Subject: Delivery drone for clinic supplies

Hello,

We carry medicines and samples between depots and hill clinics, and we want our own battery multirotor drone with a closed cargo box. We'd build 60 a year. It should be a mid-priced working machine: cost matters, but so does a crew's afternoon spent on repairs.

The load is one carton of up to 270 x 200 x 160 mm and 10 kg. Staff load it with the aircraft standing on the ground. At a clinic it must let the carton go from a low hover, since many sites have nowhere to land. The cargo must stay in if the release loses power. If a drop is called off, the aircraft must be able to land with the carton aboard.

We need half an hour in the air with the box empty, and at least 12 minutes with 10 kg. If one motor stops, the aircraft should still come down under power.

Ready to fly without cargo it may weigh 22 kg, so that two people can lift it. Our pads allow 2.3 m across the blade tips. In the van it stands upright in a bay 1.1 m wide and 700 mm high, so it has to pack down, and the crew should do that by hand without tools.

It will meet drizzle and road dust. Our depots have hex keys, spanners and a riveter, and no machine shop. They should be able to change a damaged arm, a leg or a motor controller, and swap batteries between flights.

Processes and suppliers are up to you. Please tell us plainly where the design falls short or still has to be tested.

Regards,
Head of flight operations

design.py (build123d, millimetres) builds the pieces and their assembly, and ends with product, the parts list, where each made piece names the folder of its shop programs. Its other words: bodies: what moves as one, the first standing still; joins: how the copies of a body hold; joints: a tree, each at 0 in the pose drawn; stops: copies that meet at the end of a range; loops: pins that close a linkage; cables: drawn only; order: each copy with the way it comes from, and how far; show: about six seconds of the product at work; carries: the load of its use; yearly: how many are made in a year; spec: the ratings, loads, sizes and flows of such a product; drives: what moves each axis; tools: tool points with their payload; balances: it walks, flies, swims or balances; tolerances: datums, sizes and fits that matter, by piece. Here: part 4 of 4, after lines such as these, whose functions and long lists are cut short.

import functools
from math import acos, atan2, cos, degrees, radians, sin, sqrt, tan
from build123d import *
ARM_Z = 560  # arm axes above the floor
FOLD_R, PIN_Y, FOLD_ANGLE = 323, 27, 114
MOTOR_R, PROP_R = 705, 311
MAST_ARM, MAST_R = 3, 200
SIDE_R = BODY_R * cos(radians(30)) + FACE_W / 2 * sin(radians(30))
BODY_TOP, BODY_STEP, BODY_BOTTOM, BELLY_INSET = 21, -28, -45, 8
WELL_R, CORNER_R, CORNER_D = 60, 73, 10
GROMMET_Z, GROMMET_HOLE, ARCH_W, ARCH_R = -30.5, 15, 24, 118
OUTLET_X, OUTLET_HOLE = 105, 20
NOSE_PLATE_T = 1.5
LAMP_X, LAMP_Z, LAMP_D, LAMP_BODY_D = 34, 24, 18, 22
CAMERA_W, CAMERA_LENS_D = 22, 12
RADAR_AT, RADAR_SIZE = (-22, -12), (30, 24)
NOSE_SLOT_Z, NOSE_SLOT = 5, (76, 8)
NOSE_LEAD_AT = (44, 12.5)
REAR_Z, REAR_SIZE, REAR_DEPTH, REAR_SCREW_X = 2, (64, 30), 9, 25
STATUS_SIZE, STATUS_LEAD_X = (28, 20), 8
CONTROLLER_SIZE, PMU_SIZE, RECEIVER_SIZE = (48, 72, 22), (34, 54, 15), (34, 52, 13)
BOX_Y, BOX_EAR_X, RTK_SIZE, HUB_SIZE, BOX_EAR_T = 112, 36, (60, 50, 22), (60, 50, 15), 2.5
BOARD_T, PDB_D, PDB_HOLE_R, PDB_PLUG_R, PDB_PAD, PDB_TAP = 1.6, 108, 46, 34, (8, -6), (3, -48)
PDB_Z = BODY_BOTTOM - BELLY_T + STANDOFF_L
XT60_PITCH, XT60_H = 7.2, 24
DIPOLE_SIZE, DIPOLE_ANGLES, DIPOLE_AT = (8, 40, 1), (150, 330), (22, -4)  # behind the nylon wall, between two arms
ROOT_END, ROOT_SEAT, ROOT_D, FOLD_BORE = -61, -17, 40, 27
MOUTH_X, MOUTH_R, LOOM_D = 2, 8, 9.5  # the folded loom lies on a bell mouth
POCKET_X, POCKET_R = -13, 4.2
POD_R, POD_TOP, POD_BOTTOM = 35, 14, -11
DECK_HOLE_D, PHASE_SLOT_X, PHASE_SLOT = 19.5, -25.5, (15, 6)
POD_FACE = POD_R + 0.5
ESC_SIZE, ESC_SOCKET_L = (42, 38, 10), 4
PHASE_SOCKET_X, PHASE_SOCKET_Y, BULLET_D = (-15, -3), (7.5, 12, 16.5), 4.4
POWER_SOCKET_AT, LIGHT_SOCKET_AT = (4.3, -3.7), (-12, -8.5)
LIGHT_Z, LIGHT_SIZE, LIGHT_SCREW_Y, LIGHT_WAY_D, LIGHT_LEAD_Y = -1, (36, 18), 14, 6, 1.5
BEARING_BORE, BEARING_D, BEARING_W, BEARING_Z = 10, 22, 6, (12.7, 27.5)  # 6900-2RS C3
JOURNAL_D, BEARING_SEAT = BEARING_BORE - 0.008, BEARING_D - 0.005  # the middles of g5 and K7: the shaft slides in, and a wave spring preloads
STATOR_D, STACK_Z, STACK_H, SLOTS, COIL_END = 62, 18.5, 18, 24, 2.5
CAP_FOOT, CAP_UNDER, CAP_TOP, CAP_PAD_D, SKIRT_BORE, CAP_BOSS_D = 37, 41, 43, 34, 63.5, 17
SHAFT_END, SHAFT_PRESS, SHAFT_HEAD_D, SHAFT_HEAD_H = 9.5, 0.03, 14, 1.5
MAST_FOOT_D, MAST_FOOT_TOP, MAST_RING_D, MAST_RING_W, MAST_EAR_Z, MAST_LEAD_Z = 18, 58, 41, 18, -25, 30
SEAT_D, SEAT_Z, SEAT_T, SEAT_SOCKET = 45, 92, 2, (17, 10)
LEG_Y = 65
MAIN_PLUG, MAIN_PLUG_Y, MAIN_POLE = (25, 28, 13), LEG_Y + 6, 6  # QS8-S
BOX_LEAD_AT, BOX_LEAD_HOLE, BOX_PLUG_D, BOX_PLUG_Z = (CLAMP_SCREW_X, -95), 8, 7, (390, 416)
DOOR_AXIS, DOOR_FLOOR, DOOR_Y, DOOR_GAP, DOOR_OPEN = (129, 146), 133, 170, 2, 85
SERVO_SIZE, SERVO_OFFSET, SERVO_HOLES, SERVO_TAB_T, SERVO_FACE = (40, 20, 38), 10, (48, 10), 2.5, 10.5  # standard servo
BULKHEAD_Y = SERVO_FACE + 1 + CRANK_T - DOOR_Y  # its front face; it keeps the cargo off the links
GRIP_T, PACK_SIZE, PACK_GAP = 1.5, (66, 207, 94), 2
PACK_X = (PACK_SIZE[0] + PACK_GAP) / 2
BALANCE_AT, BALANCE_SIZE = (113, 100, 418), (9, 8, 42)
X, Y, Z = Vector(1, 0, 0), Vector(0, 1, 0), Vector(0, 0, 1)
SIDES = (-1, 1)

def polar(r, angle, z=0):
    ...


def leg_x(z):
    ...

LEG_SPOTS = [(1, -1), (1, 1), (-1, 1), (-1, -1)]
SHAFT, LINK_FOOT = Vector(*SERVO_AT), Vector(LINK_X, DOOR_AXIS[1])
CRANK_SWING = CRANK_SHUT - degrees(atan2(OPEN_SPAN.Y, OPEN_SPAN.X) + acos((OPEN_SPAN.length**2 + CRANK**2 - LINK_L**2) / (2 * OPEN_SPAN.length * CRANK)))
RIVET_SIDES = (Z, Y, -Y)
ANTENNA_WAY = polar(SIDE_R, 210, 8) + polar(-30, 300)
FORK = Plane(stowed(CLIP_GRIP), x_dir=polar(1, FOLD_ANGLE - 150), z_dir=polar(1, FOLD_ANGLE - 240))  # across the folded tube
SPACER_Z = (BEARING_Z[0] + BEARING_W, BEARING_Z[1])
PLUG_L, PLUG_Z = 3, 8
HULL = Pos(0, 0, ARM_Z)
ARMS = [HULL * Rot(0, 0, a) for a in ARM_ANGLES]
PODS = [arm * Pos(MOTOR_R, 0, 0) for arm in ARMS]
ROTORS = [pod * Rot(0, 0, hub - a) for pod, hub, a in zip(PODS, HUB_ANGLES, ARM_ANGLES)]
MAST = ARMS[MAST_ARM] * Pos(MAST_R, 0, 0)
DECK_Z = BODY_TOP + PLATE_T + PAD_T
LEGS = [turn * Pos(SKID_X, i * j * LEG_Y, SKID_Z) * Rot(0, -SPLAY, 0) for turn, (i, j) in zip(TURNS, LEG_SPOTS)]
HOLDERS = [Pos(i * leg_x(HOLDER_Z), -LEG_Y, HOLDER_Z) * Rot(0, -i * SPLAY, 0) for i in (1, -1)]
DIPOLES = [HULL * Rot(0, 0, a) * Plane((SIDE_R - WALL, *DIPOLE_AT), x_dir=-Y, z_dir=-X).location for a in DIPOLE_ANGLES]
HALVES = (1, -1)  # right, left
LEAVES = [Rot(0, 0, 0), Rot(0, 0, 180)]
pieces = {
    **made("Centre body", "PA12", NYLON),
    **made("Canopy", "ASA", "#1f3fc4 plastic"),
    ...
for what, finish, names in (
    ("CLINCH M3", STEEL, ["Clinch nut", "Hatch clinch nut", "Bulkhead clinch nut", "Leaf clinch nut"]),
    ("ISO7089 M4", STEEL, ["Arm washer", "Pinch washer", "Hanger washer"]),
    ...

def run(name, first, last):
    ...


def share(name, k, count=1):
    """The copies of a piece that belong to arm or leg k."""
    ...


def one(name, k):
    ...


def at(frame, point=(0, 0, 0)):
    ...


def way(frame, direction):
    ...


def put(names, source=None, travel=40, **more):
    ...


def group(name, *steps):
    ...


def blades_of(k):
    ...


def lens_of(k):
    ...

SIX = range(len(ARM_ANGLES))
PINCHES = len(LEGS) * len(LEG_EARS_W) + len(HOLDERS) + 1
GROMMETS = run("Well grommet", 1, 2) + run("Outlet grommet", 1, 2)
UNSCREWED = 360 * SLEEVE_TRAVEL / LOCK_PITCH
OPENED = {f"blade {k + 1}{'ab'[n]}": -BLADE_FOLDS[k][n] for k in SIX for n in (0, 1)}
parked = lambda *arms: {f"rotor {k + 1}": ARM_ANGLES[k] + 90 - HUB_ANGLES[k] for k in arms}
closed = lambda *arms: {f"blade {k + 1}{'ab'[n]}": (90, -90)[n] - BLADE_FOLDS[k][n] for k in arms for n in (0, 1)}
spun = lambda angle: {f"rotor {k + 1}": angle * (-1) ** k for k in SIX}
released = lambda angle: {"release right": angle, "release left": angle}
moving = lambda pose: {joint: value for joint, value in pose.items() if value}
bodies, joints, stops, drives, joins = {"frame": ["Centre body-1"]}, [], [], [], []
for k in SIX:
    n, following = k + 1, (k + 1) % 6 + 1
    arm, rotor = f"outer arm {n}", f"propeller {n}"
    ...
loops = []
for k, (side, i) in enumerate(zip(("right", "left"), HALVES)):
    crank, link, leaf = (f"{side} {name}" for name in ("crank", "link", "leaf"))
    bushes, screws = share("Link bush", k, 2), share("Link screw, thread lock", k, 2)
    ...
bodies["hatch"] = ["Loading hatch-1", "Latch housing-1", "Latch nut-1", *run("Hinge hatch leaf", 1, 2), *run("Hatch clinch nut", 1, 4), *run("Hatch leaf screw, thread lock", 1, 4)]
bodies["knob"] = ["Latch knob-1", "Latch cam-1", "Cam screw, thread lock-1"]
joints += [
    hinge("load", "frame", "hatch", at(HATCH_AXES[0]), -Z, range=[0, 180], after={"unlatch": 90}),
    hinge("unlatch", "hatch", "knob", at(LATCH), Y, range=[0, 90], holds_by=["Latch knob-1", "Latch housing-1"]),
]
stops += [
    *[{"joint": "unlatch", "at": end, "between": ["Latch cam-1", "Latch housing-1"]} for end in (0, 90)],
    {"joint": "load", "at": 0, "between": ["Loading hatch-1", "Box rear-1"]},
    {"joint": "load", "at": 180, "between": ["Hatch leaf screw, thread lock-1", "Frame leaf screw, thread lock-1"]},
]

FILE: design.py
# The knurled inserts are set hot, and the grommets are squeezed through their holes and held by their lips
joins += [[c, "Centre body-1", "press"] for c in run("Insert M3", 1, 23) + run("Insert M4", 1, 16) + GROMMETS]
joins += [[c, "Box bulkhead-1", "press"] for c in run("Bulkhead clinch nut", 1, 6)]
joins += [[one("Pivot bush", k), one("Door pivot block", k), "press"] for k in range(4)]
joins += [[c, "Centre body-1", "glue"] for c in run("Radio antenna", 1, 2)] + [["Nose bush-1", "Nose-1", "press"], ["Antenna bush-1", "Centre body-1", "press"]]
joins += [[c, "Belly cover-1", "press"] for c in run("Standoff", 1, 4)]

CLINCHED = {  # the nuts of each sheet: those of the front lip, of the rear lip and of the flat
    "Box roof-1": (["Clinch nut-1"], ["Clinch nut-8"], run("Clinch nut", 19, 22)),
    "Box left side-1": (run("Clinch nut", 2, 4), run("Clinch nut", 9, 11), []),
    "Box right side-1": (run("Clinch nut", 5, 7), run("Clinch nut", 12, 18), [])}
joins += [[c, sheet, "press"] for sheet, rows in CLINCHED.items() for row in rows for c in row] + [["Box grommet-1", "Box roof-1", "press"]]
joins += [[c, "Loading hatch-1", "press"] for c in run("Hatch clinch nut", 1, 4)]
for k, module in enumerate(("Flight controller-1", "Power module-1", "Radio receiver-1")):
    joins += [[one("Module pad", k), "Avionics plate-1", "glue"], [module, one("Module pad", k), "glue"]]
for k in range(4):
    joins += [[one("Leg socket", k), one("Leg", k), "clamp"], [one("Payload clamp", k), one("Leg", k), "clamp"], [one("Skid sleeve", k), one("Skid", k // 2), "press"]]
for k, leg in enumerate(("Leg-1", "Leg-4")):
    joins += [[one("Plug holder", k), leg, "clamp"], [one("Main socket", k), one("Plug holder", k), "glue"],
              [one("Pack plug", k), one("Main socket", k), "press"]]  # held by its spring contacts, and pulled by hand
    joins += [[one("Battery strap", k), c, "tie"] for c in run("Battery pack", 1, 2)]
joins += [["Canopy seal-1", "Centre body-1", "glue"], ["Battery mat-1", "Battery tray-1", "glue"], ["Mast foot-1", one("Inner arm", MAST_ARM), "clamp"],
          ["Mast-1", "Mast foot-1", "glue"], ["Antenna seat-1", "Mast-1", "glue"]]


def pinch_steps(numbers, side):
    """Washers, screws and nuts of a nylon clamp; they are nipped to 0.6 N m."""
    return [put([f"Pinch washer-{n}" for n in numbers], side, 15), put([f"Pinch screw-{n}" for n in numbers], side),
            put([f"Pinch washer-{n + PINCHES}" for n in numbers], -side, 15), put([f"Pinch nut-{n}" for n in numbers], -side, 15)]


def arm_steps(k):
    """Motor, pod and arm are built aside."""
    n, out, side = k + 1, way(ARMS[k], X), way(ARMS[k], Y)
    bearing = lambda m: [share("Bearing outer ring", k, 2)[m], share("Bearing inner ring", k, 2)[m]]
    mast = [put("@mast", -out, 160), *pinch_steps([PINCHES], -side)] if k == MAST_ARM else []
    return [
        group(f"bell {n}", put(one("Bell cap", k)), put(one("Motor shaft", k), Z), put(one("Motor rotor", k), -Z)),
        group(f"motor {n}", put(one("Stator carrier", k)), put(bearing(1), -Z), put(one("Bearing spacer", k), -Z), put(bearing(0), -Z),
              put(one("Motor stator", k), Z), put(one("Bearing spring", k), Z), put(f"@bell {n}", Z), put(one("Shaft shim", k), -Z), put(one("Shaft clip", k), way(ROTORS[k], -X), 45)),
        group(f"controller {n}", put(one("Pod cover", k)), put(one("Speed controller", k), Z)),
        group(f"pod {n}", put(one("Pod", k)), put(one("Pod bush", k), -out, 70), put(f"@motor {n}", Z), put(share("Motor screw, thread lock", k, 4), -Z),
              put(one("Light board", k), out), put(lens_of(k), out), put(share("Lens screw, nylon patch", k, 2), out),
              put(f"@controller {n}", -Z), put(share("Cover screw, thread lock", k, 4), -Z)),
        group(f"tube {n}", put(one("Hinge tip", k)), put(one("Arm tube", k), out, 60), put(one("Tube dowel", k), side, 15)),
        group(f"sleeve {n}", put(one("Lock sleeve", k)), put(one("Sleeve O-ring", k), -out, 45)),
        group(f"arm {n}", put(one("Hinge root", k)), put(one("Fold bush", k), -out, 60), put(one("Inner arm", k), -out, 60),
              *[put(share("Hinge rivet", 3 * k + m, 2), way(ARMS[k], source), 15) for m, source in enumerate(RIVET_SIDES)],
              put(one("Clip bracket", k), -side), put(share("Bracket screw, thread lock", k, 2), -side),
              put(one("Stowage clip", k), way(ARMS[k], FORK.x_dir)), put(one("Clip screw", k), way(ARMS[k], FORK.x_dir)),
              put(f"@tube {n}", side, 70), put(one("Fold pin", k), Z, 70), put(one("Fold pin nut", k), -Z), put(f"@sleeve {n}", out, 340),
              put(f"@pod {n}", out, 60), put(one("Pod rivet", k), Z, 15), put(share("Pod screw, thread lock", k, 4), Z), *mast, put(one("Root collar", k), -out, 130)),
    ]


def leg_steps(k):
    """The clamp is pinned on the leg aside; the heads of all cross bolts face away from the other leg."""
    up, away = way(LEGS[k], Z), Y * LEG_SPOTS[k][1]
    holder = {0: 1, 3: 2}.get(k)
    steps = [put(one("Leg", k)), put(one("Payload clamp", k), up, 140), put(one("Clamp bolt", k), away), put(one("Clamp nut", k), -away),
             put(share("Clamp screw, thread lock", k, 2), way(LEGS[k], -Y), 20)]
    if holder:
        steps += [put(f"@holder {holder}", up, 90), *pinch_steps([2 * len(LEGS) + holder], away)]
    return [group(f"leg {k + 1}", *steps), put(f"@leg {k + 1}", -up, 60), put(one("Socket bolt", k), away), put(one("Socket nut", k), -away, 15),
            *pinch_steps([2 * k + 1, 2 * k + 2], away)]


def leaf_steps(k):
    n, out = k + 1, X * HALVES[k]
    ends = [way(LEAVES[k], Y * j) for j in SIDES]
    blocks = [group(f"pivot {2 * k + m + 1}", put(one("Door pivot block", 2 * k + m)), put(one("Pivot bush", 2 * k + m), -end, 15)) for m, end in enumerate(ends)]
    return [group(f"bar {n}", put(one("Leaf bar", k)), *[put(pin, end, 25) for pin, end in zip(share("Leaf pin", k, 2), ends)]), *blocks,
            group(f"leaf {n}", put(one("Floor leaf", k)), put(one("Leaf clinch nut", k), Y, 10), put(f"@bar {n}", Y, 350), put(share("Leaf screw, thread lock", k, 3), -out),
                  *[put(f"@pivot {2 * k + m + 1}", end, 15) for m, end in enumerate(ends)]),
            put(f"@leaf {n}", -Z, 50), put(share("Pivot block screw, thread lock", k, 4), out, 15),
            put(share("Link bush", k, 2)[1], -Y, 15), put(share("Link screw, thread lock", k, 2)[1], -Y, 15)]


def skid_steps(s):
    legs = (2 * s, 2 * s + 1)
    out = way(LEGS[legs[0]], X)
    steps = [put(one("Skid", s))] + [put(one("Skid tee", k), Y * LEG_SPOTS[k][1], 220) for k in legs]
    steps += [put(share("Tee bolt", s, 2), out), put(share("Tee nut", s, 2), -out)]
    return group(f"skid {s + 1}", *steps, *[put(c, Y * j, 140) for c, j in zip(share("Skid sleeve", s, 2), SIDES)])


order = [
    put("Centre body-1"), put(run("Insert M3", 1, 6) + run("Insert M4", 1, 16), -Z, 20), put(run("Insert M3", 7, 20), Z),
    put("Insert M3-21", -Y, 20), put(run("Insert M3", 22, 23), Y, 20), put(GROMMETS, in_place="threaded"),  # grommets are squeezed in
    put("Antenna bush-1", polar(1, 210), 10), *[put(one("Radio antenna", k), path=[list(way(dipole, Z * 6)), [0, 0, 60]]) for k, dipole in enumerate(DIPOLES)],
    group("board", put("Distribution board-1"), put(run("Arm plug", 1, 6), Z), put(run("Arm fuse", 1, 6), Z)),
    group("belly", put("Belly cover-1"), put(run("Standoff", 1, 4), -Z, 20), put("@board", Z), put(run("Board screw, thread lock", 1, 4), Z)),
    put("@belly", -Z, 50), put(run("Belly screw, thread lock", 1, 6), -Z),
    group("mast", put("Mast foot-1"), put("Mast-1", Z), put("Antenna seat-1", Z), put("GNSS antenna-1", Z), put(run("Antenna screw, thread lock", 1, 2), -Z, 12)),
]
for k in SIX:
    order += [*arm_steps(k), put(f"@arm {k + 1}", way(ARMS[k], X), 120), put(share("Crush sleeve", k, 2), Z, 50), put(share("Arm washer", k, 2), Z), put(share("Arm bolt", k, 2), Z, 70),
              put(share("Arm washer", k + len(SIX), 2), -Z), put(share("Arm nut", k, 2), -Z)]
order += [put(run("Leg socket", 1, 4), -Z), put(run("Socket screw, thread lock", 1, 16), -Z, 20)]
order += [group(f"holder {k + 1}", put(one("Plug holder", k)), put(one("Main socket", k), Y)) for k in (0, 1)]
for k in range(4):
    order += leg_steps(k)
order += [
    group("bulkhead", put("Box bulkhead-1"), put(run("Bulkhead clinch nut", 1, 3), -X, 10), put(run("Bulkhead clinch nut", 4, 6), X, 10),
          put(run("Stop screw, thread lock", 1, 2), Y), put(run("Crank stop", 1, 2), -Y),
          *[put([one("Release servo", k), one("Servo crank", k)], -Y) for k in (0, 1)], put(run("Servo screw", 1, 8), -Y), put(run("Servo nut", 1, 8), Y),
          put(run("Floor link", 1, 2), -Y), put(run("Link bush", 1, 4)[::2], -Y), put(run("Link screw, thread lock", 1, 4)[::2], -Y)),
    group("tray", put("Battery tray-1"), put("Battery mat-1", Z)),
    *[group(sheet[:-2], put(sheet), *[put(row, source, 10) for row, source in zip(rows, (Y, -Y, -Z)) if row]) for sheet, rows in CLINCHED.items()],
    group("box", put("@Box roof"), put(run("Tray spacer", 1, 4), Z), put("@tray", Z), put(run("Tray bolt", 1, 4), Z),
          put(run("Box beam", 1, 2), -Z), put(run("Tray nut", 1, 4), -Z), put("@Box left side", -X), put("@Box right side", X), put(run("Roof screw, thread lock", 1, 4), Z),
          put("Box grommet-1", in_place="threaded")),  # squeezed in
    put("@box", path=[[0, 0, -5], [0, -400, 0]]), put(run("Hanger washer", 1, 4), -Z), put(run("Hanger screw, thread lock", 1, 4), -Z),
    put("Box rear-1", Y), put(run("Panel screw, thread lock", 8, 14), Y),
    group("hatch", put("Loading hatch-1"), put(run("Hatch clinch nut", 1, 4), -Y, 10), put(["Latch housing-1", "Latch knob-1"], Y), put("Latch nut-1", -Y),
          *[put([one("Hinge hatch leaf", k), one("Hinge frame leaf", k)], Y) for k in (0, 1)], put(run("Hatch leaf screw, thread lock", 1, 4), Y)),
    put("@hatch", Y), put(run("Frame leaf screw, thread lock", 1, 4), Y), put("Latch cam-1", -Y), put("Cam screw, thread lock-1", -Y),
    put("@bulkhead", -Z, 260), *[put(share("Bulkhead screw, thread lock", k, 3), X * i, 15) for k, i in enumerate(HALVES)], *leaf_steps(0), *leaf_steps(1),
    group("front", put("Box front-1"), put("Box sill-1", Y), put(run("Sill screw, thread lock", 1, 3), -Y)), put("@front", -Y), put(run("Panel screw, thread lock", 1, 7), -Y),
]
for s in (0, 1):
    order += [skid_steps(s), put(f"@skid {s + 1}", way(LEGS[2 * s], -Z), 50)]
    for k in (2 * s, 2 * s + 1):
        order += [put(one("Tee bolt", len(LEGS) + k), Y * LEG_SPOTS[k][1]), put(one("Tee nut", len(LEGS) + k), Y * -LEG_SPOTS[k][1], 15)]
order += [
    put("Avionics plate-1", Z), put(run("Plate screw, thread lock", 1, 4), Z), put(run("Module pad", 1, 3), Z),
    put(["Flight controller-1", "Power module-1", "Radio receiver-1", "Positioning receiver-1", "CAN hub-1"], Z), put(run("Module screw, thread lock", 1, 4), Z),
    put("Canopy seal-1", Z),
    group("nose", put("Nose-1"), put("Nose bush-1", -Y, 10), put([*run("Lamp", 1, 2), "Camera-1", "Obstacle radar-1"], Y), put("Nose plate-1", Y), put(run("Nose plate screw", 1, 2), Y)),
    put("@nose", -Y), put("Nose screw, nylon patch-1", -Y),
    group("status light", put("Rear cover-1"), put("Status light-1", -Y)), put("@status light", Y), put(run("Rear cover screw, thread lock", 1, 2), Y),
    put("Canopy-1", Z, 100), put(run("Canopy washer", 1, 6), Z), put(run("Canopy screw, nylon patch", 1, 6), Z),
]
for k in SIX:
    order += [put(one("Propeller hub", k), Z), put(share("Hub screw, thread lock", k, 4), Z), put(share("Wave washer", k, 2), Z), put(share("Blade washer", k, 4)[:2], Z),
              put(blades_of(k), Z), put(share("Blade washer", k, 4)[2:], Z), put(one("Hub bridge", k), Z), put(share("Bridge screw, thread lock", k, 2), Z)]
order += [put(run("Battery pack", 1, 2), Y, 300), put(run("Battery strap", 1, 2), in_place="threaded"),
          *[put(one("Pack plug", k), path=[[0, 15, 0], [i * 60, 0, 0]]) for k, i in enumerate((1, -1))], put("Balance plug-1", Y, 100), put("Release plug-1", -Y, 100)]


def lead(d, colour, corners, on=None):
    """A cable along straight runs, bent to 3.2 diameters at the corners. on: the body of each corner, if not the frame."""
    corners, on = [Vector(p) for p in corners], on or ["frame"] * len(corners)
    runs = [(b - a).normalized() for a, b in zip(corners, corners[1:])]
    through = [[on[0], list(corners[0]), list(runs[0])]]
    for body, corner, before, after in zip(on[1:], corners[1:], runs, runs[1:]):
        back = 3.2 * d * tan(acos(min(before.dot(after), 1)) / 2)
        through += [[body, list(corner - before * back), list(before)], [body, list(corner + after * back), list(after)]] if back > 1 else [[body, list(corner), list(after)]]
    return {"d": d, "finish": f"{colour} rubber", "through": through + [[on[-1], list(corners[-1]), list(runs[-1])]]}


def inboard(d, colour, *corners):
    return lead(d, colour, [at(HULL, p) for p in corners])


def arm_lead(k, d, colour, start, y, z, layer, end):
    """From the well past the crush sleeves and through the loom to the pod. Waves in the carbon tube hold 50 mm of slack; folding takes up 40."""
    core = (2.05 * layer, -1.2 if layer else 2.3)
    fixed = start + [at(ARMS[k], p) for p in ((78, y, z), (150, y, z), (LOOM_R[0] - 25, *core), (LOOM_R[1], *core))]
    waves = [(LOOM_R[3] + 39 + 25 * n, swing * sqrt(d), 3.6 * layer) for n, swing in enumerate((5.5, -10, 11, -11, 11, -10, 5))]
    outer = [at(ARMS[k], p) for p in ((LOOM_R[2], *core), (LOOM_R[3] + 8, *core), (LOOM_R[3] + 23, 0, 3.6 * layer), *waves, (640, 0, 3.6 * layer), (655, *end),
                                      (MOTOR_R - ESC_SIZE[0] / 2 - ESC_SOCKET_L, *end))]
    return lead(d, colour, fixed + outer, ["frame"] * len(fixed) + [f"outer arm {k + 1}"] * len(outer))


# A stiff braided sleeve makes one loom of an arm's three leads. The fold bush grips it, and its other end slides in the carbon tube,
# so that it draws itself straight as the arm opens and never lies between the laps.
LOOM_R = [FOLD_R + x for x in (ROOT_SEAT - 12, POCKET_X, 92, 112)]


# Rails:
#   44.4 V (50.4 full), 53 A in empty hover, 97 A loaded, 110 A climbing, 260 A for seconds: two 6S packs, through the anti-spark plugs (the isolators)
#     and 8 AWG leads to the distribution board; a plain lead joins them in series. The main leads have no fuse: the speed controllers limit the flight current.
#   44.4 V, 16 A an arm in loaded hover, 43 A peak: 40 A fuse, XT60 plug and 12 AWG pair to each 80 A speed controller; three 14 AWG phase leads from there to the stator.
#     All plug into the controller, with slack to do so while the pod's cover hangs open.
#     No encoder, no brake. A rotor lifts 49 N at 4,000 rpm and 1.3 N m, and 100 N at 5,700 rpm and 2.7 N m.
#   5 V, 0.1 A: each speed controller's light output, a pair to its light board.
#   44.4 V, 2 A, fused: a pair from the distribution board to the power module.
#   5 V, 3 A: power module to the flight controller, and from it to the radio with its camera, and to the positioning receiver with its antenna.
#   12 V, 6 A: power module to the CAN hub, and from it to lamps, radar and status light.
#   12 V, 5 A peak: CAN hub to the two release servos in a chain, with their bus line, through a plug above the box.
# A lead of several cores is drawn as one cable
# Signals: a throttle lead from the flight controller to each speed controller, which stops without it; CAN from the flight controller to the hub,
#   and to the positioning receiver for position and compass heading; a coaxial lead from the radio to each of its two antennas. Motor cut is a radio command.
cables = []
PORT, LOW_PORT, BOARD_TOP = DECK_Z + PLUG_Z, BODY_TOP + PLUG_Z, PDB_Z + BOARD_T
FC_END, PMU_END, RADIO_END, BOX_END = (size[1] / 2 + PLUG_L for size in (CONTROLLER_SIZE, PMU_SIZE, RECEIVER_SIZE, RTK_SIZE))
BOX_SIDE, DROP_Y, NOSE_Y, SERVO_PORT_Y = RTK_SIZE[0] / 2 + PLUG_L, SIDE_R - 13, -SIDE_R - 14, BULKHEAD_Y + 22
for k, (x, turn) in enumerate(((11, (24, 10)), (19, None), (-19, None), (-11, (-24, 10)), (-4.5, (-8, -8)), (4.5, (8, -8)))):
    for j, colour in ((1, "red"), (-1, "black")):
        pin = polar(PDB_PLUG_R, 30) + polar(j * XT60_PITCH / 2, 120)
        start = [at(ARMS[k], pin + Z * (BOARD_TOP + XT60_H)), at(ARMS[k], pin + Z * 1), at(ARMS[k], (54, 6 * j, 0))]
        cables.append(arm_lead(k, 4, colour, start, 6 * j, -1, j, (POWER_SOCKET_AT[0] * j, POWER_SOCKET_AT[1])))
    start = [at(HULL, p) for p in ((x, FC_END, PORT), (x, 52, PORT), (x, 52, 8), *([(*turn, 8)] if turn else []))]
    cables.append(arm_lead(k, 2.5, "white", start, 5 if x > 0 else -5, 7, 0, (0, POWER_SOCKET_AT[1] + 1)))
    arm = f"outer arm {k + 1}"
    cables.append({**lead(LOOM_D, "black", [at(ARMS[k], X * r) for r in LOOM_R], ["frame", "frame", arm, arm]), "finish": "black fabric"})
    z = POD_BOTTOM + ESC_SIZE[2] + 2
    for n, (colour, y) in enumerate(zip(("red", "black", "blue"), PHASE_SOCKET_Y)):  # a loop of 80 to 100 mm lies on the controller
        down, wide = (PHASE_SLOT_X - 0.5, 4.2 * (1 - n)), 3.7 * n
        corners = ((*down, STACK_Z - COIL_END), (*down, z), (-5 - 0.4 * wide, -15 - wide, z), (11 + wide, -15 - wide, z), (11 + wide, y, z), (PHASE_SOCKET_X[1], y, z))
        cables.append(lead(3.5, colour, [at(PODS[k], p) for p in corners], [arm] * len(corners)))
    for j, colour in ((-1, "red"), (1, "black")):
        x, (y, z) = 27.8 - 0.7 * j, LIGHT_SOCKET_AT
        corners = ((POD_FACE, j * LIGHT_LEAD_Y, LIGHT_Z), (x, j * LIGHT_LEAD_Y, LIGHT_Z), (x, 13, LIGHT_Z), (x, 13, z - 0.3), (x, y + 0.7 * j, z), (ESC_SIZE[0] / 2 + 2, y + 0.7 * j, z))
        cables.append(lead(1.2, colour, [at(PODS[k], p) for p in corners], [arm] * len(corners)))

risers = {}
for holder, i in zip(HOLDERS, (1, -1)):
    for w, colour in ((MAIN_POLE, "red"), (-MAIN_POLE, "black")):
        rear, drop = PACK_SIZE[1] / 2, 4 - 0.7 * w
        cables.append(lead(6, colour, [(i * 52, rear, 472 - drop), (i * 52, 126, 472 - drop), (i * 156, 126, 471 - drop), at(holder, (i * 29, MAIN_PLUG_Y + 60, w)),
                                       at(holder, (0, MAIN_PLUG_Y + 35, w)), at(holder, (0, MAIN_PLUG_Y + MAIN_PLUG[1] - 4, w))]))
        y, turn_y = (-3.1, 23) if w > 0 else (3.1, 16.5)
        risers[i, colour] = [at(holder, (0, MAIN_PLUG_Y - MAIN_PLUG[1], w)), at(holder, (0, turn_y, w)), at(holder, (0, turn_y, 44 + w / 2)), (i * (112 + y), y, 491),
                             (i * (OUTLET_X + 5), y, ARM_Z + GROMMET_Z - 3), (i * (WELL_R + 12), y, ARM_Z + GROMMET_Z)]
cables += [
    *[lead(6, colour, risers[i, colour] + [at(HULL, (i * x, i * y, z)) for x, y, z in ((52, -3.1, GROMMET_Z), (*PDB_PAD, 8), (*PDB_PAD, BOARD_TOP))])
      for i, colour in ((1, "red"), (-1, "black"))],  # their arches let the belly cover down
    lead(6, "blue", risers[1, "black"] + [at(HULL, (i * 52, i * 3.1, GROMMET_Z)) for i in HALVES] + risers[-1, "red"][::-1]),
    lead(3, "black", [(PACK_X + PACK_SIZE[0] / 2, BALANCE_AT[1], 452), (BALANCE_AT[0] - BALANCE_SIZE[0] / 2, BALANCE_AT[1], 456)]),
    inboard(2, "red", (*PDB_TAP, BOARD_TOP), (*PDB_TAP, PORT), (-46, -48, PORT), (-46, -PMU_END, PORT)),
    inboard(2, "black", (-PDB_TAP[0], PDB_TAP[1], BOARD_TOP), (-PDB_TAP[0], PDB_TAP[1], PORT - 2), (-52, -51, PORT - 2), (-52, -PMU_END, PORT - 2)),
    inboard(2.5, "black", (-36, -PMU_END, PORT), (-36, -58, PORT), (-17, -58, PORT), (-17, -FC_END, PORT)),
    inboard(2.5, "yellow", (36, -RADIO_END, PORT), (36, -56, PORT), (17, -56, PORT), (17, -FC_END, PORT)),
    *[inboard(2, colour, (x, BOX_END - BOX_Y, LOW_PORT), (x, -70, LOW_PORT), (x + 6, -52, PORT), (x + 6, -FC_END, PORT)) for x, colour in ((2, "red"), (6, "black"))],
    inboard(2.5, "white", (-5, BOX_END - BOX_Y, LOW_PORT), (-5, -72, LOW_PORT), (-9, -54, PORT + 2.5), (-9, -FC_END, PORT + 2)),
    *[inboard(1.2, "black", (x, RADIO_END, PORT), (x, y, PORT), *over, at(Pos(0, 0, -ARM_Z) * dipole, (0, 35, 8)), at(Pos(0, 0, -ARM_Z) * dipole, (0, 0, 8)),
              at(Pos(0, 0, -ARM_Z) * dipole, Z * DIPOLE_SIZE[2]))
      for dipole, x, y, over in zip(DIPOLES, (39, 49), (66, 40), ([(-100, 66, PORT + 3)], [(100, 40, PORT)]))],
    inboard(3.5, "black", (0, FC_END, PORT), (0, 60, PORT), (0, 72, LOW_PORT), (0, BOX_Y - BOX_END, LOW_PORT)),
    *[inboard(2, colour, (x, PMU_END, PORT), (x, 48, PORT), (x + 24, 72, LOW_PORT), (x + 24, BOX_Y - BOX_END, LOW_PORT)) for x, colour in ((-46, "red"), (-41, "black"))],
    inboard(2, "black", (BOX_SIDE, BOX_Y - 12, LOW_PORT), (50, BOX_Y - 12, LOW_PORT), (50, DROP_Y, LOW_PORT), (STATUS_LEAD_X, DROP_Y, LOW_PORT),
            (STATUS_LEAD_X, DROP_Y, REAR_Z), (STATUS_LEAD_X, SIDE_R, REAR_Z)),
    *[inboard(2, "black", (i * BOX_SIDE, BOX_Y - 20, LOW_PORT), (i * 75, BOX_Y - 20, LOW_PORT), (i * 75, -85, LOW_PORT), (i * LAMP_X, -DROP_Y, LOW_PORT),
              (i * LAMP_X, -DROP_Y, NOSE_SLOT_Z), (i * LAMP_X, NOSE_Y, NOSE_SLOT_Z), (i * LAMP_X, NOSE_Y, LAMP_Z - LAMP_BODY_D / 2)) for i in SIDES],
    inboard(2.5, "black", (-BOX_SIDE, BOX_Y - 14, LOW_PORT), (-80, BOX_Y - 14, LOW_PORT), (-80, -88, LOW_PORT + 3), (-44, -DROP_Y + 2, LOW_PORT + 3),
            (RADAR_AT[0], -DROP_Y, LOW_PORT + 3), (RADAR_AT[0], -DROP_Y, RADAR_AT[1]), (RADAR_AT[0], -SIDE_R - NOSE_PLATE_T, RADAR_AT[1])),
    inboard(2, "yellow", (48, -RADIO_END, PORT), (48, -110, PORT), (36, -DROP_Y + 2, PORT), (6, -DROP_Y, PORT), (6, -DROP_Y, NOSE_SLOT_Z), (6, NOSE_Y, NOSE_SLOT_Z),
            (6, NOSE_Y, LAMP_Z - CAMERA_W / 2)),
    lead(3, "black", [at(MAST, (0, 0, SEAT_Z + SEAT_T)), at(MAST, (0, 0, MAST_LEAD_Z)), at(MAST, (0, 40, MAST_LEAD_Z)), at(HULL, ANTENNA_WAY + polar(26, 210)),
                      at(HULL, ANTENNA_WAY + polar(-14, 210)), at(HULL, ANTENNA_WAY + polar(-14, 210, 23)), at(HULL, (-70, 16 - BOX_Y, LOW_PORT + 6)),
                      at(HULL, (-48, 16 - BOX_Y, LOW_PORT)), at(HULL, (-BOX_SIDE, 16 - BOX_Y, LOW_PORT))]),
    lead(3, "black", [at(HULL, p) for p in ((BOX_SIDE, BOX_Y - 16, LOW_PORT), (81, BOX_Y - 16, LOW_PORT), (81, -88, PORT), (NOSE_LEAD_AT[0], -DROP_Y + 2, PORT),
                                            (NOSE_LEAD_AT[0], -DROP_Y + 2, NOSE_LEAD_AT[1]), (NOSE_LEAD_AT[0], -201, NOSE_LEAD_AT[1]), (60, -198, -14), (84, -170, -42), (106, -98, -58))]
         + [(leg_x(465), -LEG_Y - 21, 465), (*BOX_LEAD_AT, 435), (*BOX_LEAD_AT, BOX_PLUG_Z[1])]),
    lead(3, "black", [(*BOX_LEAD_AT, BOX_PLUG_Z[0]), (*BOX_LEAD_AT, 355), (BOX_LEAD_AT[0], SERVO_PORT_Y, SHAFT.Y), (SHAFT.X + SERVO_OFFSET + SERVO_SIZE[0] / 2, SERVO_PORT_Y, SHAFT.Y)]),
    lead(3, "black", [(i * (SHAFT.X + SERVO_OFFSET - SERVO_SIZE[0] / 2), SERVO_PORT_Y, SHAFT.Y) for i in HALVES]),
]

product = {
    "name": "Delivery hexacopter drone, 10 kg payload, with cargo box",
    "yearly": 60,
    "pieces": pieces,
    "bodies": bodies,
    "joins": joins,
    "joints": joints,
    "stops": stops,
    "loops": loops,
    "drives": drives,
    # Both leaves share a carton. The worst for one servo is the whole payload on its leaf, which loads it as a small parcel on the seam does.
    "tools": [{"on": "Floor leaf-1", "at": [DOOR_AXIS[0] / 2, 0, DOOR_FLOOR], "payload_kg": 10}],
    "balances": True,
    "carries": [{"on": run("Floor leaf", 1, 2), "newtons": 98}],
    "cables": cables,
    "order": order,
    "show": [
        {"move": moving(OPENED), "seconds": 1},
        {"light": True, "seconds": 0.3},
        {"move": spun(1440), "seconds": 2, "steady": True},
        {"move": {**spun(2520), **released(CRANK_SWING)}, "seconds": 1.5, "steady": True},
        {"move": {**spun(3600), **released(0)}, "seconds": 1.5, "steady": True},
        {"move": {**{joint: turns + parked(*SIX)[joint] for joint, turns in spun(3600).items()}, **closed(*SIX), **{f"lock {k + 1}": UNSCREWED for k in SIX}}, "seconds": 1},
        {"move": {f"fold {k + 1}": FOLD_ANGLE for k in SIX}, "seconds": 1.5},
    ],
    "tolerances": {  # the shaft is 0.017 to 0.034 tight in its cap
        "Motor shaft": {"features": [{"at": [JOURNAL_D / 2, 0, sum(SPACER_Z) / 2], "size": "js5"},
                                     {"at": [(BEARING_BORE + SHAFT_PRESS) / 2, 0, CAP_FOOT], "size": "js5"}]},
        "Bell cap": {"features": [{"at": [0, 0, CAP_FOOT], "d": BEARING_BORE, "size": "H6"}]},
        "Stator carrier": {"features": [{"at": [0, 0, sum(SPACER_Z) / 2], "d": BEARING_SEAT, "size": "JS7"}]},
    },
    "spec": {"grams": 21300, "volts": 44.4, "watts": 2350, "run_hours": 0.37, "size": [None, None, 673],
             "loads": [{"on": "Propeller hub-1", "newtons": 97, "way": list(Z)}],
             "work": [{"drive": f"release {side}", "by": "motor", "out": f"drop {side}", "travel": DOOR_OPEN, "newtons": 500, "rated": 1500} for side in ("right", "left")]},
}
